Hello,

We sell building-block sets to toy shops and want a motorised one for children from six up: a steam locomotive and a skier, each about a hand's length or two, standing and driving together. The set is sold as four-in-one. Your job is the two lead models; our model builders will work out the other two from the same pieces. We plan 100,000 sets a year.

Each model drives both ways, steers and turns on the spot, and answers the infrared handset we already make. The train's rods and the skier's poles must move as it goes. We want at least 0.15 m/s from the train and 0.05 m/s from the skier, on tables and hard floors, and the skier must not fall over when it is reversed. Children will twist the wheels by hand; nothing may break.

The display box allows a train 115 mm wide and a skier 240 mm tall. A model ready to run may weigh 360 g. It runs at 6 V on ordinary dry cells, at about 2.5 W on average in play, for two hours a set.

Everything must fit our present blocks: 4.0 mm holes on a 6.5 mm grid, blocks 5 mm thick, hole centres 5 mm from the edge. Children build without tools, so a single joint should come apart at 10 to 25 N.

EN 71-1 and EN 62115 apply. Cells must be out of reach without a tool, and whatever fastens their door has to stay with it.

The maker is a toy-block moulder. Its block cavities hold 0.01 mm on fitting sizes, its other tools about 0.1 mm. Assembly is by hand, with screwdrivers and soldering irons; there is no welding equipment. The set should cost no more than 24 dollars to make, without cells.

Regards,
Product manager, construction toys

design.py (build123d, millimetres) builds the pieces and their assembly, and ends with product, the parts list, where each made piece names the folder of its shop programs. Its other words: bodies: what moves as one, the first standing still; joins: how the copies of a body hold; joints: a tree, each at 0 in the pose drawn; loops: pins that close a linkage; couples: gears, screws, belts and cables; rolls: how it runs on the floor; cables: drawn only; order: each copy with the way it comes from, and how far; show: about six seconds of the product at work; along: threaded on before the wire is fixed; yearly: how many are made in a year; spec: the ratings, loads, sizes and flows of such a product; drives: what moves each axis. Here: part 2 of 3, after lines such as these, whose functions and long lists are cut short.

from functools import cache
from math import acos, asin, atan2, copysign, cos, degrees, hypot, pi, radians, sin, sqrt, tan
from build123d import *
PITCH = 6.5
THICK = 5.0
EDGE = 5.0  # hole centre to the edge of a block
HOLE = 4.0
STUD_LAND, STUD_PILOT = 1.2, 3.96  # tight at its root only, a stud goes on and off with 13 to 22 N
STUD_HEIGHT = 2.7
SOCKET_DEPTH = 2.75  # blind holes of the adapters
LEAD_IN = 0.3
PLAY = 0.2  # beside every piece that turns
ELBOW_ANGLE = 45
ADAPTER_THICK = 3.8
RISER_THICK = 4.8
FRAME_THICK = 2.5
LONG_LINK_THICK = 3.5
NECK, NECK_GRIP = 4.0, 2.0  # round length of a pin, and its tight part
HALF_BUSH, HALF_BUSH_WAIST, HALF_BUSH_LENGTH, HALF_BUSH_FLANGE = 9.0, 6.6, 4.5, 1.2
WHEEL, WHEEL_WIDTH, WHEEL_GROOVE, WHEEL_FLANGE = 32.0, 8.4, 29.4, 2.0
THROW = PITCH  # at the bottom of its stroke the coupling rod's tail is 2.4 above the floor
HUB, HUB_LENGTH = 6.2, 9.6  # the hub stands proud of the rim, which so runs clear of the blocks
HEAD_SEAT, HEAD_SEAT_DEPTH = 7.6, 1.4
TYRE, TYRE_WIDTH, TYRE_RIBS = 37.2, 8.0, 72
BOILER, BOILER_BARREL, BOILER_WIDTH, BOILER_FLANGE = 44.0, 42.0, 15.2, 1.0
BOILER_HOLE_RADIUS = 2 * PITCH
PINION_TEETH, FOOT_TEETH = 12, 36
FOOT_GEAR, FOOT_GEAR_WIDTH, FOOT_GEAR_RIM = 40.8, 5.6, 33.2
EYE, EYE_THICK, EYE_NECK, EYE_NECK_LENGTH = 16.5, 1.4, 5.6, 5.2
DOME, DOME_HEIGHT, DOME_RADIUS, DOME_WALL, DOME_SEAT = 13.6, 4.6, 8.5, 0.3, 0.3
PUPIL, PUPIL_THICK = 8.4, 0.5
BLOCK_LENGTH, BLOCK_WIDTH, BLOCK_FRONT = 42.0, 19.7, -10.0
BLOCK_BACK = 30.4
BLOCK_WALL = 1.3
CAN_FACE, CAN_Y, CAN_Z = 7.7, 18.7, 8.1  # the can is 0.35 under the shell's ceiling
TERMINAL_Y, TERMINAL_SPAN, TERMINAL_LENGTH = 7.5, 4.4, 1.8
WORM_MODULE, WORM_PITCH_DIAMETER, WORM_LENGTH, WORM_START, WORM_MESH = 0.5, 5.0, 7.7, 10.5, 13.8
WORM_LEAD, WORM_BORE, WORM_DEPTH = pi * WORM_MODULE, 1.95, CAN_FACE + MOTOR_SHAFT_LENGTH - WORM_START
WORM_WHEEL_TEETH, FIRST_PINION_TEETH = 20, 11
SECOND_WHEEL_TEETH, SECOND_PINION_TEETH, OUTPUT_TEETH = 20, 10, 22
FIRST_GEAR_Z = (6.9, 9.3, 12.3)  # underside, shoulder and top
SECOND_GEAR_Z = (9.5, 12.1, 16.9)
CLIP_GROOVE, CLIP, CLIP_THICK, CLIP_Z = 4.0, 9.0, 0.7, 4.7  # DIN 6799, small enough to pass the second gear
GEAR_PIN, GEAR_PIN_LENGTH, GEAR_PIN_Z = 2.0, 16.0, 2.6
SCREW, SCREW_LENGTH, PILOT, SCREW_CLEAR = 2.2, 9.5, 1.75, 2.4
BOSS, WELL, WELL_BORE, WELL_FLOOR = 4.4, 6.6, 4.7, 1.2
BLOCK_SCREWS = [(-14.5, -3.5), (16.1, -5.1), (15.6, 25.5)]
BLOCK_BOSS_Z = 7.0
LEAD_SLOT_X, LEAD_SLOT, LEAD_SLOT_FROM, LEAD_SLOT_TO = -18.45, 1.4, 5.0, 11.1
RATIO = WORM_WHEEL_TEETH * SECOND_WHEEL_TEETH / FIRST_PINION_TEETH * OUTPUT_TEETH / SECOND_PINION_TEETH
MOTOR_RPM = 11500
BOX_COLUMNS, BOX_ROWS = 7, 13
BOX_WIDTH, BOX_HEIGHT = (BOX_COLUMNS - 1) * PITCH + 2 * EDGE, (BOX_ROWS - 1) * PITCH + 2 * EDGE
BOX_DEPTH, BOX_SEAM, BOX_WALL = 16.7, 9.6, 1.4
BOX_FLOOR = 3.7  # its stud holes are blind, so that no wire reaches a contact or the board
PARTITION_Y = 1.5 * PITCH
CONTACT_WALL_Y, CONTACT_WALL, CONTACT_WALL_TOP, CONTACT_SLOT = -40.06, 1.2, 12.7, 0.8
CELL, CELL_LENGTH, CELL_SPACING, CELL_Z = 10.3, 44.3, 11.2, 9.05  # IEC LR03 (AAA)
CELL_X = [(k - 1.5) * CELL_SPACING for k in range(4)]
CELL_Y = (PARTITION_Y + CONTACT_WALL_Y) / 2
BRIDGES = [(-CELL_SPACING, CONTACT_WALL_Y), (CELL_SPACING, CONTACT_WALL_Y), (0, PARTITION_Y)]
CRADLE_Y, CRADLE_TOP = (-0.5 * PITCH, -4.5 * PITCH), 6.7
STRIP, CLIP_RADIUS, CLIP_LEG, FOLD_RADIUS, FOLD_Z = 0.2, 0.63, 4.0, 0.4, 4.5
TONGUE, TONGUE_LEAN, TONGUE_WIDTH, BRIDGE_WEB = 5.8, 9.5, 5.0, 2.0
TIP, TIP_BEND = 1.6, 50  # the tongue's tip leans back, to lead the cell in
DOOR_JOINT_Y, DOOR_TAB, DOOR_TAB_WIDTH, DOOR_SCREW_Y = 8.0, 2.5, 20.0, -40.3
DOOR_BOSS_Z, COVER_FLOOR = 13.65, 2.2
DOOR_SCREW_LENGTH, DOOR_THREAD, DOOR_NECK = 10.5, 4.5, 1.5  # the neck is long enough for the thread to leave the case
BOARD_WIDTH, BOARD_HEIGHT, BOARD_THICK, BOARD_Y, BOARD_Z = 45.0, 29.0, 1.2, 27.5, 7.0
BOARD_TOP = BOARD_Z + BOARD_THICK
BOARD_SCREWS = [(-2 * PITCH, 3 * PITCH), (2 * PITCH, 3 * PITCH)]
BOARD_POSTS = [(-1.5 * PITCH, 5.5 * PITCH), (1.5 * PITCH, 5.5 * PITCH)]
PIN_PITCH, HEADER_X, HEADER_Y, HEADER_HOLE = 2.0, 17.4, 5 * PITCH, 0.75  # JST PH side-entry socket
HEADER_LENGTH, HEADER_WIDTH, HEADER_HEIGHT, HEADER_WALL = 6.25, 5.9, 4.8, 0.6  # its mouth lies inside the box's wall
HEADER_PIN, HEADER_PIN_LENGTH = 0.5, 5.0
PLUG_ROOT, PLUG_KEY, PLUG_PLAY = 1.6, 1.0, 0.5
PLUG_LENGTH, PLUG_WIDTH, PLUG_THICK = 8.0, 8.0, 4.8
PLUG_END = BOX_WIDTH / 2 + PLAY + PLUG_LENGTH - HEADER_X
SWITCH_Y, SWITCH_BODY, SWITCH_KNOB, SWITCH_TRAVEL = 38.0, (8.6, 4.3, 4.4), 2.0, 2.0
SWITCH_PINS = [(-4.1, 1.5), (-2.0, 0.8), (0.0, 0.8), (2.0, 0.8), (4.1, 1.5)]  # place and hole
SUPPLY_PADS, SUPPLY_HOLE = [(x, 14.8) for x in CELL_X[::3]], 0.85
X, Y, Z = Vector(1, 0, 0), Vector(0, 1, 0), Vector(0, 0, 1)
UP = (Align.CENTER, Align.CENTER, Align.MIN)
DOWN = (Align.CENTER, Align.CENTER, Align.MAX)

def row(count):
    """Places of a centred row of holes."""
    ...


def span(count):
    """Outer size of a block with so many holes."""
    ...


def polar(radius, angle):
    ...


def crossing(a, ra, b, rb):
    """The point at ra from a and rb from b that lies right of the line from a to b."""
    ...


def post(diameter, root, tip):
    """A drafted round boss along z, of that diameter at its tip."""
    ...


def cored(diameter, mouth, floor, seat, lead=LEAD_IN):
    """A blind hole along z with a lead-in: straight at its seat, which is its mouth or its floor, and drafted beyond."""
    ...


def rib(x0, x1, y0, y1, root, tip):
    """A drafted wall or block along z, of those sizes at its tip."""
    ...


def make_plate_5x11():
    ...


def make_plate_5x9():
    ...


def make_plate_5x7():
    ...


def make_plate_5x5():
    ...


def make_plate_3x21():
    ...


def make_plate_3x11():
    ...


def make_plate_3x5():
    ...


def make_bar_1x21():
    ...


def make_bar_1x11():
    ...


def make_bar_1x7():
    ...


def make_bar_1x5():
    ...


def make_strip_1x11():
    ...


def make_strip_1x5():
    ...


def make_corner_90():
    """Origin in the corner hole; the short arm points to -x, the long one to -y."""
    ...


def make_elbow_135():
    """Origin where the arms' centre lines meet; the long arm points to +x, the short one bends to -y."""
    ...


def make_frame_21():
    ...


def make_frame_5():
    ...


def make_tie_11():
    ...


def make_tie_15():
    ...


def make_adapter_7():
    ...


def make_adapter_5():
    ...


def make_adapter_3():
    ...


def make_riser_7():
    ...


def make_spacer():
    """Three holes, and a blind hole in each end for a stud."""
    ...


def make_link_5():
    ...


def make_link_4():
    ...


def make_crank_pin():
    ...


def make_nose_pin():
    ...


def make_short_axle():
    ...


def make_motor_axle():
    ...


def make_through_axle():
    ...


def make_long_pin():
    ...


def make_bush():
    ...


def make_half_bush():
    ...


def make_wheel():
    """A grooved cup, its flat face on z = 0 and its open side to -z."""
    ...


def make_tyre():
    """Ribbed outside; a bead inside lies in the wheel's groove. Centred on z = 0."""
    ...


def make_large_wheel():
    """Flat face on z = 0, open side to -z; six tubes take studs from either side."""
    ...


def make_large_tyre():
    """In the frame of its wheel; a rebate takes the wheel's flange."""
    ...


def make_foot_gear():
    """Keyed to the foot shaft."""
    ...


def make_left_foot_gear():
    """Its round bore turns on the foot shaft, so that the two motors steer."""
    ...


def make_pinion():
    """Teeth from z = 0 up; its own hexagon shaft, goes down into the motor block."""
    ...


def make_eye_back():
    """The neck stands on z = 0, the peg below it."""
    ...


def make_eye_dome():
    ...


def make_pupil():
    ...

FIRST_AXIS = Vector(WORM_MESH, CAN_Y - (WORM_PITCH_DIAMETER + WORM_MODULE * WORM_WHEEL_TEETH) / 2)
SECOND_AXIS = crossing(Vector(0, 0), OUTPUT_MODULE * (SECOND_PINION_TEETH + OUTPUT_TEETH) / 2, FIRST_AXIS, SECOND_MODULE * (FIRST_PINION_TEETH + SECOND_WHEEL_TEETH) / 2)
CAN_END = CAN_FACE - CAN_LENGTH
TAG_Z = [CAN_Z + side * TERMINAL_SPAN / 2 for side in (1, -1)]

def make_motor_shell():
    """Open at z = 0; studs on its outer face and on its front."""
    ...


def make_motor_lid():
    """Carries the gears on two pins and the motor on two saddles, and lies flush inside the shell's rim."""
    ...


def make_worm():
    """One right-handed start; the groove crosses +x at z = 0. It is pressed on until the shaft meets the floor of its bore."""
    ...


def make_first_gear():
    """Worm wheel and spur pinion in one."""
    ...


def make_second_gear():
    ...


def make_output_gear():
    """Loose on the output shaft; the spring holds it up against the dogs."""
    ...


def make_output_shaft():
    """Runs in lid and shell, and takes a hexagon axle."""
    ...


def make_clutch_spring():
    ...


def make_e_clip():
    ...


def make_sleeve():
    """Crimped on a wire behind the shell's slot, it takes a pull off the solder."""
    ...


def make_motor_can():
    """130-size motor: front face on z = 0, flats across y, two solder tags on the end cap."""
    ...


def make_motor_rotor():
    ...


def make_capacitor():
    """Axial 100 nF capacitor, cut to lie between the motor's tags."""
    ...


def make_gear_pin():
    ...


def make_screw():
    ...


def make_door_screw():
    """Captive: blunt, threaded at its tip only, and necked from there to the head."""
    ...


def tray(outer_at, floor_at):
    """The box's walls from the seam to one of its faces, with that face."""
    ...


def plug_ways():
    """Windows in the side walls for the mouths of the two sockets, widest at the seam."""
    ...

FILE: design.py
def make_case():
    inner, lid = BOX_WIDTH / 2 - BOX_WALL / 2, BOX_DEPTH - BOX_WALL
    holes = [(x, y) for x in row(BOX_COLUMNS) for y in row(BOX_ROWS)[1:] if (x, y) not in BOARD_SCREWS]
    with BuildPart() as part:
        add(tray(0, BOX_FLOOR))
        with Locations(*holes):
            add(cored(HOLE, 0, SOCKET_DEPTH, seat=0), mode=Mode.SUBTRACT)
        for y in (PARTITION_Y, CONTACT_WALL_Y):
            add(rib(-inner, inner, y - CONTACT_WALL / 2, y + CONTACT_WALL / 2, BOX_FLOOR, CONTACT_WALL_TOP))
            add(rib(-inner, inner, y - CONTACT_WALL / 2 + 0.1, y + CONTACT_WALL / 2 - 0.1, CONTACT_WALL_TOP, CONTACT_WALL_TOP + CONTACT_SLOT))
        for places, width in ((BRIDGES, CELL_SPACING + TONGUE_WIDTH), ([(x, PARTITION_Y) for x in CELL_X[::3]], TONGUE_WIDTH)):  # a slot for each contact
            with Locations(*[(*place, CONTACT_WALL_TOP) for place in places]):
                Box(width + 2 * PLAY, 2 * CONTACT_WALL, THICK, align=UP, mode=Mode.SUBTRACT)
        for side in (1, -1):  # room for the skirts of door and cover
            with Locations((side * BOX_WIDTH / 2, 0, BOX_SEAM)):
                Box(2 * (BOX_WALL + PLAY), BOX_HEIGHT, THICK, align=UP, mode=Mode.SUBTRACT)
        add(rib(BOX_WALL + PLAY - BOX_WIDTH / 2, BOX_WIDTH / 2 - BOX_WALL - PLAY, 0.1 - BOX_HEIGHT / 2, BOX_WALL - 0.1 - BOX_HEIGHT / 2, BOX_SEAM, lid - 0.1))
        with Locations((0, -BOX_HEIGHT / 2, DOOR_BOSS_Z - PLAY)):  # the door's screw well slides in here
            Box(WELL + 2 * PLAY, 3 * BOX_WALL, THICK, align=UP, mode=Mode.SUBTRACT)
        with BuildPart(mode=Mode.PRIVATE) as cradles:
            for y in CRADLE_Y:
                add(rib(-inner, inner, y - CONTACT_WALL / 2, y + CONTACT_WALL / 2, BOX_FLOOR, CRADLE_TOP))
            with Locations(*[(x, 0, CELL_Z) for x in CELL_X]):
                Cylinder((CELL + LEAD_IN) / 2, BOX_HEIGHT, rotation=(90, 0, 0), mode=Mode.SUBTRACT)
        add(cradles.part)
        with Locations(*BOARD_POSTS):
            add(post(2.4, BOX_FLOOR, BOARD_Z))
        with Locations(*BOARD_SCREWS):
            add(post(BOSS, BOX_FLOOR, BOARD_Z))
            Cylinder(PILOT / 2, BOARD_Z, align=UP, mode=Mode.SUBTRACT)
        with Locations((0, DOOR_SCREW_Y)):
            thread_top = DOOR_BOSS_Z + WELL_FLOOR + DOOR_THREAD - DOOR_SCREW_LENGTH
            add(post(BOSS + PLAY, BOX_FLOOR, DOOR_BOSS_Z))
            add(post(SCREW_CLEAR, DOOR_BOSS_Z, thread_top), mode=Mode.SUBTRACT)
            add(cored(PILOT, thread_top, BOX_FLOOR, seat=thread_top, lead=PLAY), mode=Mode.SUBTRACT)
        add(plug_ways(), mode=Mode.SUBTRACT)
    return part.part


def make_cover():
    """Covers the board; its two screws clamp the board to the case."""
    with BuildPart() as part:
        add(tray(BOX_DEPTH, BOX_DEPTH - BOX_WALL))
        with Locations((0, DOOR_JOINT_Y, 0)):
            Box(2 * BOX_WIDTH, BOX_HEIGHT, 2 * BOX_DEPTH, align=(Align.CENTER, Align.MAX, Align.MIN), mode=Mode.SUBTRACT)
        with Locations(*BOARD_SCREWS):
            add(post(WELL, BOX_DEPTH - BOX_WALL, BOARD_TOP))
            add(post(WELL_BORE, BOX_DEPTH, BOARD_TOP + COVER_FLOOR), mode=Mode.SUBTRACT)
            Cylinder(SCREW_CLEAR / 2, BOX_DEPTH, align=UP, mode=Mode.SUBTRACT)
        with Locations((0, SWITCH_Y, BOX_DEPTH)):
            Box(SWITCH_KNOB + SWITCH_TRAVEL + 1, SWITCH_KNOB + 1, BOX_WALL, align=DOWN, mode=Mode.SUBTRACT)
        add(plug_ways(), mode=Mode.SUBTRACT)
    return part.part


def make_door():
    """Its tab slides under the cover, and one sunk screw holds its lower end. The screw is driven through the floor of its well once;
    from then on its neck runs free there, and its thread keeps it in the door against 80 N."""
    lid = BOX_DEPTH - BOX_WALL
    with BuildPart() as part:
        add(tray(BOX_DEPTH, lid))
        with Locations((0, DOOR_JOINT_Y - PLAY, 0)):
            Box(2 * BOX_WIDTH, BOX_HEIGHT, 2 * BOX_DEPTH, align=(Align.CENTER, Align.MIN, Align.MIN), mode=Mode.SUBTRACT)
        add(rib(BOX_WALL + 0.05 - BOX_WIDTH / 2, BOX_WIDTH / 2 - BOX_WALL - 0.05, -BOX_HEIGHT, 2 * BOX_WALL - BOX_HEIGHT / 2, BOX_SEAM, lid), mode=Mode.SUBTRACT)
        with Locations((0, DOOR_JOINT_Y - PLAY, lid)):
            Box(DOOR_TAB_WIDTH, 2 * DOOR_TAB, 1.1, align=DOWN)
        with Locations((0, DOOR_SCREW_Y)):
            add(post(WELL, lid, DOOR_BOSS_Z))
            add(post(WELL_BORE, BOX_DEPTH, DOOR_BOSS_Z + WELL_FLOOR), mode=Mode.SUBTRACT)
            Cylinder(PILOT / 2, BOX_DEPTH, align=UP, mode=Mode.SUBTRACT)
    return part.part


def contact(fingers):
    """A strip that clips over a wall centred on y = 0, runs down it and folds up again as a spring for each cell."""
    middle, fold, tips = CLIP_RADIUS + STRIP / 2, FOLD_RADIUS + STRIP / 2, []
    with BuildPart() as part:
        with BuildSketch(Plane.YZ):
            with BuildLine():
                for side in (-STRIP / 2, STRIP / 2):
                    Line((-middle - side, CONTACT_WALL_TOP - CLIP_LEG), (-middle - side, CONTACT_WALL_TOP))
                    CenterArc((0, CONTACT_WALL_TOP), middle + side, 0, 180)
                    Line((middle + side, CONTACT_WALL_TOP), (middle + side, FOLD_Z))
                    bend = CenterArc((middle + fold, FOLD_Z), fold - side, 180, 180 - TONGUE_LEAN)
                    tongue = PolarLine(bend @ 1, TONGUE, 90 - TONGUE_LEAN)
                    crest = JernArc(tongue @ 1, tongue % 1, fold - side, TIP_BEND)
                    tips.append(PolarLine(crest @ 1, TIP, 90 - TONGUE_LEAN + TIP_BEND) @ 1)
                Line(*tips)
                Line((-CLIP_RADIUS, CONTACT_WALL_TOP - CLIP_LEG), (-CLIP_RADIUS - STRIP, CONTACT_WALL_TOP - CLIP_LEG))
            make_face()
        extrude(amount=((fingers - 1) * CELL_SPACING + TONGUE_WIDTH) / 2, both=True)
        if fingers > 1:
            with Locations((0, 0, CONTACT_WALL_TOP - BRIDGE_WEB)):
                Box(CELL_SPACING - TONGUE_WIDTH, CELL, CELL, align=(Align.CENTER, Align.MIN, Align.MAX), mode=Mode.SUBTRACT)
            with Locations((0, middle + STRIP, CONTACT_WALL_TOP)):
                Box(CELL_SPACING - TONGUE_WIDTH, CELL, CELL, align=(Align.CENTER, Align.MIN, Align.MAX), mode=Mode.SUBTRACT)
    return part.part


def make_bridge_contact():
    return contact(2)


def make_end_contact():
    return contact(1)


def make_board():
    """In the case's x and y, underside on z = 0."""
    holes = [(place, SCREW_CLEAR) for place in BOARD_SCREWS] + [(place, SUPPLY_HOLE) for place in SUPPLY_PADS]
    holes += [((side * HEADER_X, HEADER_Y + k * PIN_PITCH / 2), HEADER_HOLE) for side in (1, -1) for k in (1, -1)]
    holes += [((x, SWITCH_Y), hole) for x, hole in SWITCH_PINS]
    with BuildPart() as part:
        with BuildSketch():
            with Locations((0, BOARD_Y)):
                Rectangle(BOARD_WIDTH, BOARD_HEIGHT)
            for place, hole in holes:
                with Locations(place):
                    Circle(hole / 2, mode=Mode.SUBTRACT)
        extrude(amount=BOARD_THICK)
    return part.part


def plug_nose(end, play):
    """What goes into a socket, with the key that lets it in one way only."""
    with BuildPart() as part:
        with Locations(((PLUG_ROOT + end) / 2, 0, HEADER_HEIGHT / 2)):
            Box(end - PLUG_ROOT, HEADER_WIDTH - 2 * HEADER_WALL - play, HEADER_HEIGHT - 2 * HEADER_WALL - play)
            Box(end - PLUG_ROOT, PLUG_KEY - play, HEADER_HEIGHT / 2 - play, align=UP)
    return part.part


def make_header():
    """Shrouded side-entry socket; the board's top is z = 0, the pins go down at x = 0 and the mouth looks to +x."""
    with BuildPart() as part:
        Box(HEADER_LENGTH, HEADER_WIDTH, HEADER_HEIGHT, align=(Align.MIN, Align.CENTER, Align.MIN))
        add(plug_nose(HEADER_LENGTH, 0), mode=Mode.SUBTRACT)
        with GridLocations(0, PIN_PITCH, 1, 2):
            with Locations((0, 0, (HEADER_HEIGHT + HEADER_PIN) / 2)):
                Box(HEADER_PIN, HEADER_PIN, 6.0, align=DOWN)
                Box(HEADER_PIN_LENGTH, HEADER_PIN, HEADER_PIN, align=(Align.MIN, Align.CENTER, Align.MAX))
    return part.part


def make_plug():
    """Two-way plug with a moulded grip, in the frame of its socket."""
    with BuildPart() as part:
        add(plug_nose(PLUG_END, 0.1))
        with Locations((PLUG_END - PLUG_LENGTH / 2, 0, HEADER_HEIGHT / 2)):
            Box(PLUG_LENGTH, PLUG_WIDTH, PLUG_THICK)
        with Locations(*[(PLUG_ROOT, k * PIN_PITCH / 2, HEADER_HEIGHT / 2) for k in (1, -1)]):
            Box(HEADER_PIN_LENGTH, HEADER_PIN - 0.02, HEADER_PIN - 0.02, align=(Align.MIN, Align.CENTER, Align.CENTER), mode=Mode.SUBTRACT)
    return part.part


def make_switch_body():
    length, width, height = SWITCH_BODY
    with BuildPart() as part:
        Box(length, width, height, align=UP)
        with Locations((0, 0, 1)):
            Box(2 * SWITCH_KNOB + SWITCH_TRAVEL + 0.1, SWITCH_KNOB + 0.1, 2.1, align=UP, mode=Mode.SUBTRACT)
            Box(SWITCH_KNOB + SWITCH_TRAVEL + 0.1, SWITCH_KNOB + 0.1, height, align=UP, mode=Mode.SUBTRACT)
        for x, hole in SWITCH_PINS:
            with Locations((x, 0)):
                Box(0.4, hole - 0.3, 2.8, align=DOWN)
    return part.part


def make_switch_slider():
    with BuildPart() as part:
        with Locations((0, 0, 1.05)):
            Box(2 * SWITCH_KNOB, SWITCH_KNOB, 2.0, align=UP)
            Box(SWITCH_KNOB, SWITCH_KNOB, 8.0, align=UP)
    return part.part


def make_cell():
    with BuildPart() as part:
        Cylinder(CELL / 2, CELL_LENGTH - 1.2, align=UP)
        chamfer(part.edges().filter_by(GeomType.CIRCLE), 0.4)
        Cylinder(1.85, CELL_LENGTH, align=UP)
    return part.part


# ================================================================ places
def at(point, x=None, y=None, z=None):
    """A place from a point and two of its axes."""
    return Location(Plane(point, x_dir=y.cross(z) if x is None else x, z_dir=x.cross(y) if z is None else z))


def spot(place, *point):
    """A point of a placed piece, in the product."""
    return (place * Pos(*point)).position


def way_of(place, way):
    return spot(place, *way) - place.position


def across(flat):
    """A vector of the side view (y, z) in space."""
    return Vector(0, flat.X, flat.Y)


def meshing(angle, teeth, toward, other_teeth):
    """The angle of the gear that lies at the bearing 'toward' from a gear standing at 'angle'."""
    return toward + 180 + (180 - teeth * (angle - toward)) / other_teeth


def bearing(vector):
    return degrees(atan2(vector.Y, vector.X))


def gear_train(block_place, output_way):
    """Places of output gear, second gear, first gear and worm in a motor block whose socket has a corner along output_way."""
    output = bearing(Plane(block_place).to_local_coords(block_place.position + output_way))
    second = meshing(output, OUTPUT_TEETH, bearing(SECOND_AXIS), SECOND_PINION_TEETH)
    first = meshing(second, SECOND_WHEEL_TEETH, bearing(FIRST_AXIS - SECOND_AXIS), FIRST_PINION_TEETH)
    worm = 180 + WORM_WHEEL_TEETH * (first - 90) - 360 * (WORM_MESH - WORM_START) / WORM_LEAD
    return [block_place * place for place in (Rot(Z=output), Pos(SECOND_AXIS) * Rot(Z=second), Pos(FIRST_AXIS) * Rot(Z=first), CAN_PLACE * Pos(Z=WORM_START - CAN_FACE) * Rot(Z=worm))]


SIDES = (-1, 1)  # right, left
CAN_PLACE = at((CAN_FACE, CAN_Y, CAN_Z), x=Y, z=X)

# The train stands on the origin, under its middle axle, and leans back onto its rear wheels, which have no tyres.
AXLE_Z = TYRE / 2
WHEELBASE = 7 * PITCH
TRAIN = Pos(Z=AXLE_Z) * Rot(X=-degrees(asin((TYRE - WHEEL) / 2 / WHEELBASE))) * Pos(Z=-AXLE_Z)
REAR, ABOVE = way_of(TRAIN, Y), way_of(TRAIN, Z)
SIDE_X = span(7) / 2 + THICK / 2
SIDE_Z, TOP_ROW_Z, ROOF_Z = AXLE_Z + 2 * PITCH, AXLE_Z + 4 * PITCH, AXLE_Z + 10 * PITCH
TRAIN_WHEEL_X = SIDE_X + THICK / 2 + PLAY + HUB_LENGTH
CRANKS = {-1: across(polar(1, 186)), 1: across(polar(1, -35))}  # each side has its own motor
ROD_X = TRAIN_WHEEL_X + PLAY + FRAME_THICK / 2
ELBOW_X, ELBOW_Y = 3 * PITCH, -6 * PITCH - EDGE
SLOPE, SLOPE_OUT = across(polar(1, 180 + ELBOW_ANGLE)), across(polar(1, 90 + ELBOW_ANGLE))
DECK_Z = TOP_ROW_Z + EDGE + RISER_THICK + THICK / 2
STAND_Y, STAND_Z = -2 * PITCH, DECK_Z + THICK / 2 + span(5) / 2
BOILER_Z, BOILER_BACK = STAND_Z + PITCH, STAND_Y - EDGE - ADAPTER_THICK
BOILER_HOLE = polar(BOILER_HOLE_RADIUS, 30)
FLOOR_Z = AXLE_Z + PITCH - EDGE - THICK / 2
TRAIN_AXLES = [(side, y) for side in SIDES for y in (-WHEELBASE, 0, WHEELBASE)]
TRAIN_WHEELS = [TRAIN * at((side * TRAIN_WHEEL_X, y, AXLE_Z), x=CRANKS[side], z=side * X) for side, y in TRAIN_AXLES]
RODS = [TRAIN * at(Vector(side * ROD_X, 0, AXLE_Z) + CRANKS[side] * THROW, x=Y, y=Z) for side in SIDES]
BOILER_WHEELS = [TRAIN * at((0, BOILER_BACK - k * BOILER_WIDTH, BOILER_Z), x=X, z=-Y) for k in (1, 2)]

# The skier stands beside it; its own origin is under the face of its chest, level with the bottom of its foot gears.
FOOT_Z = FOOT_GEAR / 2
ROW_Z = [FOOT_Z + (20 - k) * PITCH for k in range(22)]  # from the top row of the chest down
LEG_X = 4 * PITCH
LEG_Y = [THICK + EDGE + k * PITCH for k in range(5)]
LEG_OUT, LEG_IN = LEG_X + THICK / 2 + PLAY, LEG_X - THICK / 2
SHAFT_Y, HIP_Z, PINION_Z = LEG_Y[2], ROW_Z[12], ROW_Z[16]
SKI_X, SKI_Y, SKI_TAIL_Y = LEG_IN - EDGE, LEG_Y[0] - 2 * PITCH, LEG_Y[0] + 6 * PITCH
# It leans back onto the last stud of each skid, far behind the axle: the foot gears carry over four fifths of its weight.
SKID_Y, SKID_Z = SKI_TAIL_Y + 1.5 * PITCH, ROW_Z[21] - THICK / 2 - ADAPTER_THICK - FRAME_THICK / 2
HEEL_BEHIND, HEEL_BELOW = SKID_Y + 1.5 * PITCH + STUD_PILOT / 2 - LEAD_IN - SHAFT_Y, FOOT_Z - SKID_Z + FRAME_THICK / 2 + STUD_HEIGHT
LEAN = degrees(asin(FOOT_Z / hypot(HEEL_BEHIND, HEEL_BELOW)) - atan2(HEEL_BELOW, HEEL_BEHIND))
SKIER = Pos(120, -155, 0) * Pos(0, SHAFT_Y, FOOT_Z) * Rot(X=-LEAN) * Pos(0, -SHAFT_Y, -FOOT_Z)
BEHIND, OVER = way_of(SKIER, Y), way_of(SKIER, Z)
POLE_X = LEG_OUT + HUB_LENGTH + PLAY + FRAME_THICK / 2
ARM_X = POLE_X + FRAME_THICK / 2 + PLAY + THICK / 2
BACK_Y = LEG_Y[2] + EDGE + THICK
NECK_Z = ROW_Z[0] + EDGE + THICK / 2
HEAD_Y, HEAD_Z = THICK / 2 + PITCH, NECK_Z + THICK / 2 + span(5) / 2
CAP_Z, PEAK_Y = HEAD_Z + 4 * PITCH, HEAD_Y - EDGE - 0.4 - THICK / 2
HIP_CRANK = {-1: polar(1, 205), 1: polar(1, 265)}  # one flat of the hip axle apart
SHOULDER, HIP_PIN = Vector(LEG_Y[0], ROW_Z[1]), {side: Vector(SHAFT_Y, HIP_Z) + HIP_CRANK[side] * THROW for side in SIDES}
ARM_SHOULDER, ARM_HAND = Vector(EDGE + 5 * PITCH, 0), polar(EDGE + 3 * PITCH, 180 + ELBOW_ANGLE)  # holes of the elbow block
HAND = {side: crossing(SHOULDER, (ARM_SHOULDER - ARM_HAND).length, HIP_PIN[side], 10 * PITCH) for side in SIDES}
UPPER_ARM = {side: polar(1, bearing(SHOULDER - HAND[side]) + bearing(ARM_SHOULDER - ARM_HAND)) for side in SIDES}
PINION_ANGLE = meshing(90, FOOT_TEETH, 90, PINION_TEETH)
HIP_WHEELS = [SKIER * at((side * (LEG_OUT + HUB_LENGTH), SHAFT_Y, HIP_Z), x=across(HIP_CRANK[side]), z=side * X) for side in SIDES]
FOOT_GEARS = [SKIER * at((side * (LEG_OUT + FOOT_GEAR_WIDTH / 2), SHAFT_Y, FOOT_Z), x=Z, z=side * X) for side in SIDES]
HANDS = [SKIER * at(across(HAND[side]) + X * side * (ARM_X + THICK / 2), x=Z, z=side * X) for side in SIDES]

# Sub-assemblies that both models use: the train's first, right before left.
WHEELS = TRAIN_WHEELS + HIP_WHEELS
MOTORS = [TRAIN * at((0, 0, AXLE_Z), y=Z, z=side * X) for side in SIDES] + [SKIER * at((0, SHAFT_Y, PINION_Z), y=Y, z=side * X) for side in SIDES]
GEAR_TRAINS = [gear_train(place, way) for place, way in zip(MOTORS, [way_of(TRAIN, CRANKS[side]) for side in SIDES] + [way_of(SKIER, across(polar(1, PINION_ANGLE)))] * 2)]
BOXES = [TRAIN * at((0, WHEELBASE + EDGE, ROOF_Z - 5 * PITCH), y=Z, z=Y), SKIER * at((0, BACK_Y + LONG_LINK_THICK, ROW_Z[5]), y=Z, z=Y)]
HEADERS = [box * at((side * HEADER_X, HEADER_Y, BOARD_TOP), x=side * X, z=Z) for box in BOXES for side in (1, -1)]
EYES = [BOILER_WHEELS[1] * Pos(side * BOILER_HOLE.X, BOILER_HOLE.Y) for side in SIDES]
EYES += [SKIER * at((side * 2 * PITCH, HEAD_Y - THICK / 2, HEAD_Z + PITCH), x=X, z=-Y) for side in SIDES]
EYE_FLOOR = EYE_NECK_LENGTH + EYE_THICK - DOME_SEAT + 0.05
NOSE = SKIER * at((0, HEAD_Y + THICK / 2, HEAD_Z - PITCH), x=X, z=Y)

if __name__ == "__main__":
    plate_3x11, plate_5x5, bar_1x5, elbow = make_plate_3x11(), make_plate_5x5(), make_bar_1x5(), make_elbow_135()
    plate_5x11, plate_3x21, corner, bar_1x11, bar_1x21 = make_plate_5x11(), make_plate_3x21(), make_corner_90(), make_bar_1x11(), make_bar_1x21()
    adapter_7, adapter_5, adapter_3, riser = make_adapter_7(), make_adapter_5(), make_adapter_3(), make_riser_7()
    link_4, link_5, tie_15, frame_21, frame_5, bar_1x7 = make_link_4(), make_link_5(), make_tie_15(), make_frame_21(), make_frame_5(), make_bar_1x7()
    wheel, tyre, large_wheel, large_tyre, pinion = make_wheel(), make_tyre(), make_large_wheel(), make_large_tyre(), make_pinion()
    crank_pin, short_axle, long_pin, motor_axle, through_axle = make_crank_pin(), make_short_axle(), make_long_pin(), make_motor_axle(), make_through_axle()
    bush, half_bush, eye_back, eye_dome, pupil = make_bush(), make_half_bush(), make_eye_back(), make_eye_dome(), make_pupil()
    shell, lid, can, rotor, capacitor = make_motor_shell(), make_motor_lid(), make_motor_can(), make_motor_rotor(), make_capacitor()
    output_gear, second_gear, first_gear, worm = make_output_gear(), make_second_gear(), make_first_gear(), make_worm()
    output_shaft, clutch_spring, e_clip, sleeve = make_output_shaft(), make_clutch_spring(), make_e_clip(), make_sleeve()
    gear_pin, tapping_screw, cell, header, plug = make_gear_pin(), make_screw(), make_cell(), make_header(), make_plug()
    case, cover, door, board, bridge, end_contact = make_case(), make_cover(), make_door(), make_board(), make_bridge_contact(), make_end_contact()
    switch_body, switch_slider, door_screw = make_switch_body(), make_switch_slider(), make_door_screw()

    assembly = Compound(children=[
        # train: chassis and cab
        *[TRAIN * at((s * SIDE_X, 0, SIDE_Z), x=Y, y=Z) * plate_5x11 for s in SIDES],  # Side plate
        *[TRAIN * at((s * SIDE_X, -WHEELBASE, SIDE_Z), x=Z, y=Y) * bar_1x5 for s in SIDES],  # Upright
        *[TRAIN * at((s * SIDE_X, WHEELBASE, ROOF_Z), x=Y, y=Z) * corner for s in SIDES],  # Cab corner
        *[TRAIN * at((s * (SIDE_X + THICK / 2 + EDGE), 2 * PITCH, TOP_ROW_Z), x=Y, y=-s * X) * bar_1x11 for s in SIDES],  # Running board
        *[TRAIN * at((s * (SIDE_X - (THICK + FRAME_THICK) / 2), -5.5 * PITCH, TOP_ROW_Z), x=Y, z=s * X) * link_4 for s in SIDES],  # Side link
        *[TRAIN * at((s * BLOCK_WIDTH, 0, SIDE_Z), x=Y, z=s * X) * riser for s in SIDES],  # Motor riser
        TRAIN * at((-SIDE_X, -2 * PITCH, TOP_ROW_Z + EDGE), x=Y, z=Z) * make_tie_11(),  # Tie strip-1
        *[TRAIN * at((s * SIDE_X, 0, AXLE_Z - EDGE), x=Y, z=-Z) * tie_15 for s in SIDES],  # Sole bar
        TRAIN * at((0, -5 * PITCH, AXLE_Z + PITCH), x=X, y=Z) * bar_1x7,  # Cross bar-1
        TRAIN * Pos(0, WHEELBASE, SIDE_Z) * bar_1x7,  # Cross bar-2
        TRAIN * Pos(0, -6 * PITCH, FLOOR_Z) * make_plate_3x5(),  # Floor plate-1
        TRAIN * at((-PITCH / 2, -6 * PITCH, FLOOR_Z - (THICK + FRAME_THICK) / 2), x=X, z=-Z) * link_4,  # Floor link-1
        TRAIN * Pos(0, 5 * PITCH, ROOF_Z) * make_plate_5x7(),  # Roof-1
        TRAIN * Pos(0, 3 * PITCH, ROOF_Z - THICK / 2 - ADAPTER_THICK) * adapter_7,  # Roof beam-1
        # train: cowcatcher, deck and boiler
        *[TRAIN * at((s * ELBOW_X, ELBOW_Y, TOP_ROW_Z), x=Y, y=Z) * elbow for s in SIDES],  # Cowcatcher elbow
        *[TRAIN * at(Vector(0, ELBOW_Y, TOP_ROW_Z) + SLOPE * (EDGE + 2 * k * PITCH) + SLOPE_OUT * EDGE, x=X, z=SLOPE_OUT) * adapter_7 for k in range(3)],  # Slat
        TRAIN * Pos(0, -4 * PITCH, TOP_ROW_Z + EDGE) * riser,  # Deck riser-1
        TRAIN * Pos(0, -3 * PITCH, DECK_Z) * plate_3x11,  # Deck-1
        *[TRAIN * at((s * ELBOW_X, STAND_Y, STAND_Z), x=Z, y=s * X) * bar_1x5 for s in SIDES],  # Boiler stand
        *[TRAIN * at((s * BOILER_HOLE.X, STAND_Y, BOILER_Z), x=Z, y=Y) * bar_1x5 for s in SIDES],  # Boiler bar
        *[TRAIN * at((s * BOILER_HOLE.X, STAND_Y - EDGE, BOILER_Z), x=Z, z=-Y) * adapter_3 for s in SIDES],  # Boiler adapter
        *[place * large_wheel for place in BOILER_WHEELS],  # Boiler wheel
        *[place * large_tyre for place in BOILER_WHEELS],  # Boiler tyre
        TRAIN * at((0, BOILER_BACK, BOILER_Z), x=X, z=Y) * long_pin,  # Boiler axle-1
        # running gear of the train, and the skier's hip cranks
        *[place * wheel for place in WHEELS],  # Wheel
        *[WHEELS[k] * Pos(Z=-WHEEL_WIDTH / 2) * tyre for k in (1, 4, 6)],  # Tyre
        *[place * Pos(THROW, 0, -NECK) * Rot(X=180) * crank_pin for place in WHEELS],  # Crank pin
        *[place * Pos(THROW, 0, FRAME_THICK + 2 * PLAY) * bush for place in WHEELS],  # Crank bush
        *[WHEELS[k] * Pos(Z=-HEAD_SEAT_DEPTH) * motor_axle for k in (1, 4)],  # Motor axle
        *[WHEELS[k] * Pos(Z=-HEAD_SEAT_DEPTH) * short_axle for k in (0, 2, 3, 5)],  # End axle
        HIP_WHEELS[0] * Pos(Z=-HEAD_SEAT_DEPTH) * through_axle,  # Hip axle-1
        *[WHEELS[k] * Pos(Z=-HUB_LENGTH - THICK - 2 * PLAY - HALF_BUSH_LENGTH) * half_bush for k in (0, 2, 3, 5)],  # Axle bush
        *[place * frame_21 for place in RODS],  # Coupling rod
        # skier: legs and skis
        *[SKIER * at((s * LEG_X, LEG_Y[1], ROW_Z[11]), x=Z, y=Y) * plate_3x21 for s in SIDES],  # Leg
        *[SKIER * at((s * BLOCK_WIDTH, SHAFT_Y, ROW_Z[k]), x=Y, z=s * X) * adapter_5 for s in SIDES for k in (14, 18)],  # Motor adapter
        *[SKIER * at((s * LEG_X, LEG_Y[4], PINION_Z), x=Z, y=-Y) * bar_1x5 for s in SIDES],  # Calf bar
        *[SKIER * at((s * SKI_X, SKI_Y, ROW_Z[21]), x=Y, y=s * X) * bar_1x21 for s in SIDES],  # Ski
        SKIER * Pos(0, SKI_TAIL_Y - PITCH, ROW_Z[21]) * make_spacer(),  # Ski spacer-1
        *[SKIER * at((s * SKI_X, SKI_TAIL_Y, SKID_Z + FRAME_THICK / 2), x=Y, z=Z) * adapter_5 for s in SIDES],  # Tail adapter
        *[SKIER * at((s * SKI_X, SKID_Y, SKID_Z), x=Y, z=Z) * link_4 for s in SIDES],  # Tail skid
        *[SKIER * at((s * LEG_OUT, SHAFT_Y, PINION_Z), x=across(polar(1, PINION_ANGLE)), z=s * X) * pinion for s in SIDES],  # Pinion
        FOOT_GEARS[0] * make_foot_gear(),  # Foot gear-1
        FOOT_GEARS[1] * make_left_foot_gear(),  # Left foot gear-1
        FOOT_GEARS[1] * Pos(Z=FOOT_GEAR_WIDTH / 2 + PLAY) * through_axle,  # Foot shaft-1
        *[SKIER * at((s * (LEG_IN - PLAY), SHAFT_Y, FOOT_Z), x=Z, z=-s * X) * bush for s in SIDES],  # Foot bush
        # skier: torso and head
        *[SKIER * at((s * 3 * PITCH, THICK / 2, ROW_Z[5]), x=Z, y=-s * X) * plate_3x11 for s in SIDES],  # Chest plate
        SKIER * at((0, THICK / 2, ROW_Z[5]), x=Z, y=X) * make_strip_1x11(),  # Chest strip-1
        *[SKIER * at((0, -ADAPTER_THICK, ROW_Z[k]), x=X, z=Y) * adapter_5 for k in (2, 5, 8)],  # Chest bar
        SKIER * at((0, BACK_Y - THICK / 2, ROW_Z[5]), x=X, y=Z) * make_plate_5x9(),  # Back plate-1
        *[SKIER * at((0, BACK_Y + LONG_LINK_THICK / 2, ROW_Z[k]), x=X, z=-Y) * link_5 for k in (3, 7)],  # Back link
        SKIER * at((0, THICK / 2 + 2 * PITCH, NECK_Z), x=-X, y=Y) * plate_5x5,  # Neck plate-1
        SKIER * at((0, HEAD_Y, HEAD_Z), x=X, y=Z) * plate_5x5,  # Head plate-1
        SKIER * Pos(0, HEAD_Y, HEAD_Z + (span(5) + FRAME_THICK) / 2) * frame_5,  # Cap band-1
        *[SKIER * at((s * (span(5) + FRAME_THICK) / 2, HEAD_Y, CAP_Z - PITCH), x=Z, y=Y) * frame_5 for s in SIDES],  # Cap side
        SKIER * at((0, HEAD_Y, CAP_Z), x=X, y=-Y) * bar_1x5,  # Cap bar-1

        SKIER * at((0, PEAK_Y, CAP_Z), x=X, y=Z) * make_strip_1x5(),  # Cap strip-1
        SKIER * at((0, PEAK_Y - (THICK + LONG_LINK_THICK) / 2, CAP_Z), x=X, z=-Y) * link_5,  # Cap link-1
        SKIER * at((0, PEAK_Y - (THICK + FRAME_THICK) / 2 - LONG_LINK_THICK, CAP_Z), x=X, y=Z) * frame_5,  # Cap peak-1
        NOSE * make_nose_pin(),  # Nose pin-1
        *[place * half_bush for place in (BOILER_WHEELS[1], NOSE * Pos(Z=-THICK - HALF_BUSH_LENGTH))],  # Nose
        # skier: arms and poles
        *[SKIER * at(across(SHOULDER) + X * s * LEG_IN, x=Z, z=-s * X) * long_pin for s in SIDES],  # Shoulder pin
        *[SKIER * at(across(SHOULDER) + X * s * x, x=Z, z=s * X) * half_bush for s in SIDES for x in (LEG_OUT - PLAY, ARM_X - THICK / 2 - PLAY - HALF_BUSH_LENGTH)],  # Shoulder spacer
        *[SKIER * at(across(SHOULDER) + X * s * (ARM_X + THICK / 2 + PLAY), x=Z, z=s * X) * bush for s in SIDES],  # Shoulder bush
        *[SKIER * at(across(SHOULDER - UPPER_ARM[s] * ARM_SHOULDER.X) + X * s * ARM_X, x=across(UPPER_ARM[s]), z=-X) * elbow for s in SIDES],  # Arm
        *[SKIER * at(across(HIP_PIN[s]) + X * s * POLE_X, x=across(HAND[s] - HIP_PIN[s]), z=X) * frame_21 for s in SIDES],  # Pole
        *[place * crank_pin for place in HANDS],  # Hand pin
        *[place * Pos(Z=-THICK - FRAME_THICK - 2 * PLAY) * Rot(X=180) * bush for place in HANDS],  # Hand bush
        # eyes
        *[place * eye_back for place in EYES],  # Eye back
        *[place * Pos(Z=EYE_FLOOR) * eye_dome for place in EYES],  # Eye dome
        *[place * Pos(0, PUPIL / 2 - DOME / 2 + DOME_WALL + 0.08, EYE_FLOOR + 0.05) * pupil for place in EYES],  # Pupil
        # motor blocks
        *[place * shell for place in MOTORS],  # Motor shell
        *[place * lid for place in MOTORS],  # Motor lid
        *[place * CAN_PLACE * can for place in MOTORS],  # Motor stator
        *[place * CAN_PLACE * rotor for place in MOTORS],  # Motor rotor
        *[place * Pos(CAN_END - 0.9, CAN_Y + TERMINAL_Y, CAN_Z) * capacitor for place in MOTORS],  # Capacitor
        *[places[3] * worm for places in GEAR_TRAINS],  # Worm
        *[places[2] * first_gear for places in GEAR_TRAINS],  # First gear
        *[places[1] * second_gear for places in GEAR_TRAINS],  # Second gear
        *[places[0] * output_gear for places in GEAR_TRAINS],  # Output gear
        *[places[0] * output_shaft for places in GEAR_TRAINS],  # Output shaft
        *[places[0] * Pos(Z=CLIP_Z + CLIP_THICK) * clutch_spring for places in GEAR_TRAINS],  # Clutch spring
        *[places[0] * Pos(Z=CLIP_Z) * e_clip for places in GEAR_TRAINS],  # Clutch clip
        *[place * at((LEAD_SLOT_X, BLOCK_BACK - BLOCK_WALL - 0.1, z), x=X, z=-Y) * sleeve for place in MOTORS for z in TAG_Z],  # Lead sleeve
        *[place * Pos(axis + Z * GEAR_PIN_Z) * gear_pin for place in MOTORS for axis in (FIRST_AXIS, SECOND_AXIS)],  # Gear pin
        *[place * Pos(x, y, BLOCK_BOSS_Z - WELL_FLOOR) * Rot(X=180) * tapping_screw for place in MOTORS for x, y in BLOCK_SCREWS],  # Lid screw
        # controllers
        *[box * case for box in BOXES],  # Controller case
        *[box * cover for box in BOXES],  # Board cover
        *[box * door for box in BOXES],  # Battery door
        *[box * Pos(Z=BOARD_Z) * board for box in BOXES],  # Controller board
        *[box * Pos(0, SWITCH_Y, BOARD_TOP) * switch_body for box in BOXES],  # Power switch
        *[box * Pos(SWITCH_TRAVEL / 2, SWITCH_Y, BOARD_TOP) * switch_slider for box in BOXES],  # Switch slider
        *[place * header for place in HEADERS],  # Motor header
        *[place * plug for place in HEADERS],  # Motor plug
        *[box * Pos(x, y) * Rot(Z=180 if y > CELL_Y else 0) * bridge for box in BOXES for x, y in BRIDGES],  # Bridge contact
        *[box * Pos(x, PARTITION_Y) * Rot(Z=180) * end_contact for box in BOXES for x in CELL_X[::3]],  # End contact
        *[box * at((x, CELL_Y - way * CELL_LENGTH / 2, CELL_Z), x=X, z=way * Y) * cell for box in BOXES for x, way in zip(CELL_X, (1, -1, 1, -1))],  # Cell
        *[box * Pos(x, y, BOARD_TOP + COVER_FLOOR) * tapping_screw for box in BOXES for x, y in BOARD_SCREWS],  # Cover screw
        *[box * Pos(0, DOOR_SCREW_Y, DOOR_BOSS_Z + WELL_FLOOR) * door_screw for box in BOXES],  # Door screw
    ])


# ================================================================ the product
TEAL, BLUE, YELLOW, RED, GREEN = "#2bb5bf plastic", "#1680d6 plastic", "#fcb91e plastic", "#e8301f plastic", "#2fa63c plastic"
DARK_GREY, GREY, WHITE, BLACK, SMOKE = "#6f6d6a plastic", "#c8c8c8 plastic", "#f4f2f4 plastic", "#222224 plastic", "#66564c plastic"
POM, TYRE_BLACK = "acetal (POM)", "#2a2a2c rubber"
MADE = [  # folder, material, and the finish of each name that comes off that tool
    ("plate_5x11", "ABS", {"Side plate": DARK_GREY}),
    ("plate_5x9", "ABS", {"Back plate": GREEN}),
    ("plate_5x7", "ABS", {"Roof": GREEN}),
    ("plate_5x5", "ABS", {"Neck plate": RED, "Head plate": RED}),
    ("plate_3x21", "ABS", {"Leg": TEAL}),
    ("plate_3x11", "ABS", {"Deck": TEAL, "Chest plate": TEAL}),
    ("plate_3x5", "ABS", {"Floor plate": GREEN}),
    ("bar_1x21", "ABS", {"Ski": RED}),
    ("bar_1x11", "ABS", {"Running board": YELLOW}),
    ("bar_1x7", "ABS", {"Cross bar": BLUE}),
    ("bar_1x5", "ABS", {"Upright": BLUE, "Boiler stand": BLUE, "Boiler bar": BLUE, "Cap bar": BLUE, "Calf bar": YELLOW}),
    ("strip_1x11", "ABS", {"Chest strip": YELLOW}),
    ("strip_1x5", "ABS", {"Cap strip": BLUE}),
    ("corner_90", "ABS", {"Cab corner": BLUE}),
    ("elbow_135", "ABS", {"Cowcatcher elbow": YELLOW, "Arm": YELLOW}),
    ("frame_21", "ABS", {"Coupling rod": WHITE, "Pole": WHITE}),
    ("frame_5", "ABS", {"Cap band": WHITE, "Cap side": WHITE, "Cap peak": WHITE}),
    ("tie_11", "ABS", {"Tie strip": BLACK}),
    ("tie_15", "ABS", {"Sole bar": BLACK}),
    ("adapter_7", "ABS", {"Slat": TEAL, "Roof beam": TEAL}),
    ("adapter_5", "ABS", {"Chest bar": RED, "Motor adapter": RED, "Tail adapter": RED}),
    ("adapter_3", "ABS", {"Boiler adapter": BLUE}),
    ("riser_7", "ABS", {"Deck riser": TEAL, "Motor riser": BLACK}),
    ("spacer", "ABS", {"Ski spacer": RED}),
    ("link_5", "ABS", {"Cap link": BLUE, "Back link": BLACK}),
    ("link_4", "ABS", {"Side link": BLACK, "Floor link": TEAL, "Tail skid": TEAL}),
    ("crank_pin", POM, {"Crank pin": BLACK, "Hand pin": BLACK}),
    ("nose_pin", POM, {"Nose pin": BLACK}),
    ("short_axle", POM, {"End axle": BLACK}),
    ("motor_axle", POM, {"Motor axle": BLACK}),
    ("through_axle", POM, {"Hip axle": BLACK, "Foot shaft": BLACK}),
    ("long_pin", POM, {"Shoulder pin": BLACK, "Boiler axle": BLACK}),
    ("bush", "HDPE", {"Crank bush": RED, "Foot bush": RED, "Shoulder bush": RED, "Hand bush": RED}),
    ("half_bush", "HDPE", {"Axle bush": BLACK, "Shoulder spacer": WHITE, "Nose": WHITE}),
    ("wheel", "ABS", {"Wheel": GREY}),
    ("tyre", "TPE", {"Tyre": TYRE_BLACK}),
    ("large_wheel", "ABS", {"Boiler wheel": GREY}),
    ("large_tyre", "TPE", {"Boiler tyre": TYRE_BLACK}),
    ("foot_gear", POM, {"Foot gear": GREY}),
    ("left_foot_gear", POM, {"Left foot gear": GREY}),
    ("pinion", "PA6", {"Pinion": GREY}),
    ("eye_back", "ABS", {"Eye back": WHITE}),
    ("motor_shell", "ABS", {"Motor shell": BLACK}),
    ("motor_lid", "ABS", {"Motor lid": BLACK}),
    ("worm", POM, {"Worm": WHITE}),
    ("first_gear", "PA6", {"First gear": "#e6dfc8 plastic"}),
    ("second_gear", POM, {"Second gear": WHITE}),
    ("output_gear", "PA6", {"Output gear": "#e6dfc8 plastic"}),
    ("output_shaft", POM, {"Output shaft": WHITE}),
    ("clutch_spring", "spring steel", {"Clutch spring": "steel"}),
    ("case", "ABS", {"Controller case": SMOKE}),
    ("cover", "ABS", {"Board cover": SMOKE}),
    ("door", "ABS", {"Battery door": SMOKE}),
    ("board", "FR4", {"Controller board": "green"}),
    ("bridge_contact", "phosphor bronze", {"Bridge contact": "nickel"}),
    ("end_contact", "phosphor bronze", {"End contact": "nickel"}),
]
MOTOR_NAME = f"130-size brushed DC motor 6 V 1.6 W, {MOTOR_RPM} rpm, 3.3 mN m and 0.8 A stalled, knurled shaft"
EYE_NAME = "wiggle eye 14 mm with loose pupil"
SWITCH_NAME, SCREW_NAME = "slide switch SPDT 12 V 0.1 A, 2 mm pitch", f"TAPPING {SCREW}x{SCREW_LENGTH}"
pieces = {name: {"folder": folder, "material": material, "finish": finish} for folder, material, names in MADE for name, finish in names.items()}
pieces["Bridge contact"]["flexible"] = pieces["End contact"]["flexible"] = True
pieces |= {
    "Eye dome": {"bought": EYE_NAME, "finish": "clear", "material": "PET", "grams": 0.15},
    "Pupil": {"bought": EYE_NAME, "finish": BLACK, "material": "PET", "grams": 0.04},
    "Motor stator": {"bought": MOTOR_NAME, "finish": "zinc steel", "material": "steel", "grams": 11},
    "Motor rotor": {"bought": MOTOR_NAME, "finish": "steel", "material": "steel", "grams": 6},
    "Capacitor": {"bought": "axial ceramic capacitor 100 nF 50 V", "finish": "#d89a3a plastic", "material": "ceramic", "grams": 0.02},
    "Gear pin": {"bought": "ISO2338 2x16"},
    "Clutch clip": {"bought": "DIN6799 4"},
    "Lead sleeve": {"bought": "crimp sleeve 2 x 1.5", "finish": "brass", "material": "brass", "grams": 0.03},
    "Lid screw": {"bought": SCREW_NAME},
    "Cover screw": {"bought": SCREW_NAME},
    "Door screw": {"bought": f"captive pan-head screw for plastics {SCREW} x {DOOR_SCREW_LENGTH}, neck {DOOR_NECK}", "finish": "zinc steel", "material": "steel", "grams": 0.35,
                   "threads": [{"male": True, "d": SCREW, "pitch": -1.0, "from": [0, 0, DOOR_THREAD - DOOR_SCREW_LENGTH], "to": [0, 0, -DOOR_SCREW_LENGTH]}]},
    "Cell": {"bought": "CELL AAA", "grams": 11.5},
    "Power switch": {"bought": SWITCH_NAME, "finish": "steel", "material": "steel", "grams": 0.4},
    "Switch slider": {"bought": SWITCH_NAME, "finish": BLACK, "material": "PA6", "grams": 0.1},
    "Motor header": {"bought": "shrouded side-entry socket JST S2B-PH-K, 2 mm, 2 A", "finish": BLACK, "material": "PA6", "grams": 0.2},
    "Motor plug": {"bought": "keyed plug for JST PH 1x2 with moulded grip, 2 mm, 2 A", "finish": BLACK, "material": "PA6", "grams": 0.5},
}


def copies(name, *numbers):
    return [f"{name}-{k}" for k in numbers]


def pressed(host, *guests):
    return [[guest, host, "press"] for guest in guests]


def put(names, way=None, travel=None, **more):
    step = {"put": [names] if isinstance(names, str) else names, **more}
    return step if way is None else {**step, "from": list(way), "travel": travel}


def group(name, *steps):
    return {"group": name, "steps": list(steps)}


def hinge(name, on, moves, point, axis=X, **more):
    return {"name": name, "type": "hinge", "on": on, "moves": moves, "at": list(point), "axis": list(axis), **more}


bodies = {"train": [], "skier": []}
joints = [{"name": "skier apart", "type": "slide", "on": "train", "moves": "skier", "at": list(SKIER.position), "axis": list(X), "range": [0, 100], "loose": True}]
joins, couples, loops, drives, order = [], [], [], [], []
HANDED = list(zip(SIDES, ("right", "left"), (1, 2)))

# ---------------------------------------------------------------- motor blocks
OUTPUTS = [f"{model} {hand}" for model in ("train", "skier") for _, hand, _ in HANDED]
for n, (place, output) in enumerate(zip(MOTORS, OUTPUTS), 1):
    model, inward, outward = output.split()[0], way_of(place, -Z), way_of(place, Z)
    pins, screws = copies("Gear pin", 2 * n - 1, 2 * n), copies("Lid screw", 3 * n - 2, 3 * n - 1, 3 * n)
    sleeves = copies("Lead sleeve", 2 * n - 1, 2 * n)
    bodies[model] += [f"Motor shell-{n}", f"Motor lid-{n}", f"Motor stator-{n}", f"Capacitor-{n}", *pins, *screws, *sleeves]
    bodies |= {f"{output} output": [f"{name}-{n}" for name in ("Output shaft", "Output gear", "Clutch spring", "Clutch clip")], f"{output} second gear": [f"Second gear-{n}"],
               f"{output} first gear": [f"First gear-{n}"], f"{output} rotor": [f"Motor rotor-{n}", f"Worm-{n}"]}
    joints += [hinge(f"{output} drive", model, f"{output} output", place.position),
               hinge(f"{output} second gear", model, f"{output} second gear", spot(place, SECOND_AXIS.X, SECOND_AXIS.Y, SECOND_GEAR_Z[1])),
               hinge(f"{output} first gear", model, f"{output} first gear", spot(place, FIRST_AXIS.X, FIRST_AXIS.Y, FIRST_GEAR_Z[1])),
               hinge(f"{output} rotor", model, f"{output} rotor", (place * CAN_PLACE).position, way_of(place, X))]
    couples += [{"follows": f"{output} second gear", "drive": f"{output} drive", "ratio": -OUTPUT_TEETH / SECOND_PINION_TEETH, "between": [f"Second gear-{n}", f"Output gear-{n}"]},
                {"follows": f"{output} first gear", "drive": f"{output} second gear", "ratio": -SECOND_WHEEL_TEETH / FIRST_PINION_TEETH, "between": [f"First gear-{n}", f"Second gear-{n}"]},
                {"follows": f"{output} rotor", "drive": f"{output} first gear", "ratio": -round(inward.X) * WORM_WHEEL_TEETH, "between": [f"Worm-{n}", f"First gear-{n}"]}]
    # Running and stalled torque, with 35 % passed through worm and spurs; the speed is that without load.
    joint, ratio, rated, peak = ("drive", RATIO, 0.025, 0.09) if model == "train" else ("foot", RATIO * FOOT_TEETH / PINION_TEETH, 0.065, 0.24)
    drives.append({"joint": f"{output} {joint}", "by": [f"Motor stator-{n}", f"Motor rotor-{n}"], "rated": rated, "peak": peak, "speed": round(6 * MOTOR_RPM / ratio)})
    joins += pressed(f"Motor lid-{n}", *pins) + pressed(f"Motor rotor-{n}", f"Worm-{n}") + [[f"Capacitor-{n}", f"Motor stator-{n}", "solder"]]
    order += [group(f"motor {n}", put([f"Motor stator-{n}", f"Motor rotor-{n}"]), put(f"Worm-{n}", way_of(place, X), 10), put(f"Capacitor-{n}", way_of(place, -X), 5)),
              group(f"clutch {n}", put(f"Output shaft-{n}"), put(f"Output gear-{n}", inward, 18), put(f"Clutch spring-{n}", inward, 14),
                    put(f"Clutch clip-{n}", way_of(GEAR_TRAINS[n - 1][0], -X), 10)),
              group(f"motor block {n}", put(f"Motor lid-{n}"), put(pins, outward, 10), put(f"First gear-{n}", outward, 14), put(f"Second gear-{n}", outward, 12),
                    put(f"@motor {n}", outward, 20), put(f"@clutch {n}", outward, 20), put(sleeves, outward, 16), put(f"Motor shell-{n}", outward, 22), put(screws, inward, 16))]

# ---------------------------------------------------------------- controllers
for n, (box, model) in enumerate(zip(BOXES, ("train", "skier")), 1):
    pair, back = (2 * n - 1, 2 * n), way_of(box, Z)
    contacts, cells = copies("Bridge contact", 3 * n - 2, 3 * n - 1, 3 * n) + copies("End contact", *pair), copies("Cell", *range(4 * n - 3, 4 * n + 1))
    bodies[model] += [*[f"{name}-{n}" for name in ("Controller case", "Board cover", "Battery door", "Controller board", "Power switch", "Door screw")],
                      *contacts, *cells, *copies("Motor header", *pair), *copies("Motor plug", *pair), *copies("Cover screw", *pair)]
    bodies[f"{model} switch"] = [f"Switch slider-{n}"]
    joints.append({"name": f"{model} switch", "type": "slide", "on": model, "moves": f"{model} switch", "at": list(spot(box, 0, SWITCH_Y, BOARD_TOP + 2)),
                   "axis": list(way_of(box, -X)), "range": [0, SWITCH_TRAVEL], "holds_by": [f"Switch slider-{n}", f"Power switch-{n}"]})
    joins += [[name, f"Controller case-{n}", "clamp"] for name in contacts]
    joins += [[name, f"Controller board-{n}", "solder"] for name in (f"Power switch-{n}", *copies("Motor header", *pair))]
    joins += [[f"Motor plug-{k}", f"Motor header-{k}", "press"] for k in pair]  # sprung sockets on pins, pulled off by hand
    order += [group(f"board {n}", put(f"Controller board-{n}"), put([f"Power switch-{n}", f"Switch slider-{n}"], back, 6), put(copies("Motor header", *pair), back, 6)),
              group(f"controller {n}", put(f"Controller case-{n}"), put(contacts, back, 14), put(f"@board {n}", back, 12), put(f"Board cover-{n}", back, 12),
                    put(copies("Cover screw", *pair), back, 16), put(cells, back, 14),
                    put(f"Battery door-{n}", path=[list(way_of(box, -Y) * (DOOR_TAB + 0.5)), list(back * 10)]), put(f"Door screw-{n}", back, 14))]

# ---------------------------------------------------------------- eyes and wheels
for n, place in enumerate(EYES, 1):
    bodies["train" if n < 3 else "skier"] += [f"Eye back-{n}", f"Pupil-{n}", f"Eye dome-{n}"]
    joins += [[f"Eye dome-{n}", f"Eye back-{n}", "glue"]] + pressed("Boiler wheel-2" if n < 3 else "Head plate-1", f"Eye back-{n}")
    order.append(group(f"eye {n}", put(f"Eye back-{n}"), put([f"Eye dome-{n}", f"Pupil-{n}"], way_of(place, Z), 3)))
AXLES = {1: "End axle-1", 2: "Motor axle-1", 3: "End axle-2", 4: "End axle-3", 5: "Motor axle-2", 6: "End axle-4", 7: "Hip axle-1"}
TYRES = {2: "Tyre-1", 5: "Tyre-2", 7: "Tyre-3"}
KEEPERS = {1: "Axle bush-1", 2: "Output shaft-1", 3: "Axle bush-2", 4: "Axle bush-3", 5: "Output shaft-2", 6: "Axle bush-4", 7: "Wheel-8"}
WHEEL_BODIES = [f"train {hand} {name}" for _, hand, _ in HANDED for name in ("front wheel", "output", "rear wheel")] + ["skier hip"] * 2
for n, (place, body) in enumerate(zip(WHEELS, WHEEL_BODIES), 1):
    out, axles, tyres = way_of(place, Z), [AXLES[n]] if n in AXLES else [], [TYRES[n]] if n in TYRES else []
    if body not in bodies:
        bodies[body] = [KEEPERS[n]] if body.startswith("train") else []
        joints.append(hinge(body, body.split()[0], body, place.position))
    bodies[body] += [f"Wheel-{n}", f"Crank pin-{n}", f"Crank bush-{n}", *axles, *tyres]
    joins += pressed(f"Wheel-{n}", f"Crank pin-{n}", *axles, *tyres) + pressed(f"Crank pin-{n}", f"Crank bush-{n}") + [[KEEPERS[n], axle, "press"] for axle in axles]
    order.append(group(f"wheel {n}", put(f"Wheel-{n}"), *[put(name, -out, 12) for name in tyres], put(f"Crank pin-{n}", -out, 24), *[put(axle, out, 80) for axle in axles]))

# ---------------------------------------------------------------- train
for side, hand, n in HANDED:
    out, (front, middle, rear), rod = side * X, range(3 * n - 2, 3 * n + 1), f"train {hand} rod"
    pin = RODS[n - 1].position
    bodies[rod] = [f"Coupling rod-{n}"]
    joints.append(hinge(rod, f"train {hand} output", rod, pin))
    loops += [{"between": [rod, WHEEL_BODIES[k - 1]], "at": list(pin + REAR * y), "axis": list(X)} for k, y in ((front, -WHEELBASE), (rear, WHEELBASE))]
    joins += pressed(f"Side plate-{n}", f"Side link-{n}", f"Running board-{n}", f"Motor riser-{n}") + pressed(f"Side link-{n}", f"Upright-{n}", f"Cowcatcher elbow-{n}")
    joins += pressed(f"Cab corner-{n}", f"Running board-{n}", "Roof-1") + pressed(f"Motor riser-{n}", f"Motor shell-{n}") + pressed(f"Side plate-{n}", "Cross bar-1")
    joins += pressed(f"Sole bar-{n}", f"Upright-{n}", f"Side plate-{n}", f"Cab corner-{n}") + pressed(f"Cab corner-{n}", "Cross bar-2")
    joins += pressed(f"Cowcatcher elbow-{n}", *copies("Slat", 1, 2, 3), "Deck riser-1") + pressed(f"Boiler stand-{n}", "Deck-1", f"Boiler bar-{n}")
    joins += pressed(f"Boiler adapter-{n}", f"Boiler bar-{n}", "Boiler wheel-1") + pressed(f"Boiler wheel-{n}", f"Boiler tyre-{n}", "Boiler axle-1")
    order += [group(f"train {hand} side", put(f"Side plate-{n}"), put(f"Side link-{n}", -out, 6), put(f"Upright-{n}", out, 8), put(f"Running board-{n}", out, 6),
                    put(f"Cab corner-{n}", -out, 8), put(f"Sole bar-{n}", -ABOVE, 6),
                    put(f"Cowcatcher elbow-{n}", -out, 6), put(f"Motor riser-{n}", -out, 14), put(f"@motor block {n}", -out, 28),
                    *[put(f"@wheel {k}", out, 32) for k in (front, middle, rear)], put([KEEPERS[front], KEEPERS[rear]], -out, 28),
                    put(f"Coupling rod-{n}", out, 14), put(copies("Crank bush", front, middle, rear), out, 12)),
              group(f"boiler stand {n}", put(f"Boiler stand-{n}"), put(f"Boiler bar-{n}", -out, 6), put(f"Boiler adapter-{n}", -REAR, 6)),
              group(f"boiler wheel {n}", put(f"Boiler wheel-{n}"), put(f"Boiler tyre-{n}", REAR, 18))]
joins += pressed("Tie strip-1", "Side plate-1", "Upright-1") + pressed("Floor plate-1", "Cross bar-1", "Floor link-1") + pressed("Deck-1", "Deck riser-1")
joins += pressed("Roof-1", "Roof beam-1", "Controller case-1") + pressed("Cross bar-2", "Controller case-1") + pressed("Boiler axle-1", "Nose-1")
order += [group("boiler", put("@boiler wheel 1"), put("Boiler axle-1", REAR, 40), put("@boiler wheel 2", -REAR, 24), put("Nose-1", -REAR, 8), put("@eye 1", -REAR, 12), put("@eye 2", -REAR, 12)),
          put("@train right side"), put("Tie strip-1", path=[list(ABOVE * 4), list(-X * 30)]), put(["Cross bar-1", "Cross bar-2", "Roof-1"], X, 40), put("@train left side", X, 40),
          put("Floor plate-1", -ABOVE, 24), put("Floor link-1", -ABOVE, 20), put("Roof beam-1", path=[list(-ABOVE * 5), list(-REAR * 90)]),
          put(copies("Slat", 1, 2, 3), way_of(TRAIN, SLOPE_OUT), 30), put("Deck riser-1", ABOVE, 50), put("Deck-1", ABOVE, 50), put("@boiler stand 1", ABOVE, 40), put("@boiler stand 2", ABOVE, 40),
          put("@boiler", -REAR, 60), put("@controller 1", REAR, 20), put("Motor plug-1", -X, 34), put("Motor plug-2", X, 34)]

# ---------------------------------------------------------------- skier
FEET = {-1: "Foot gear-1", 1: "Left foot gear-1"}
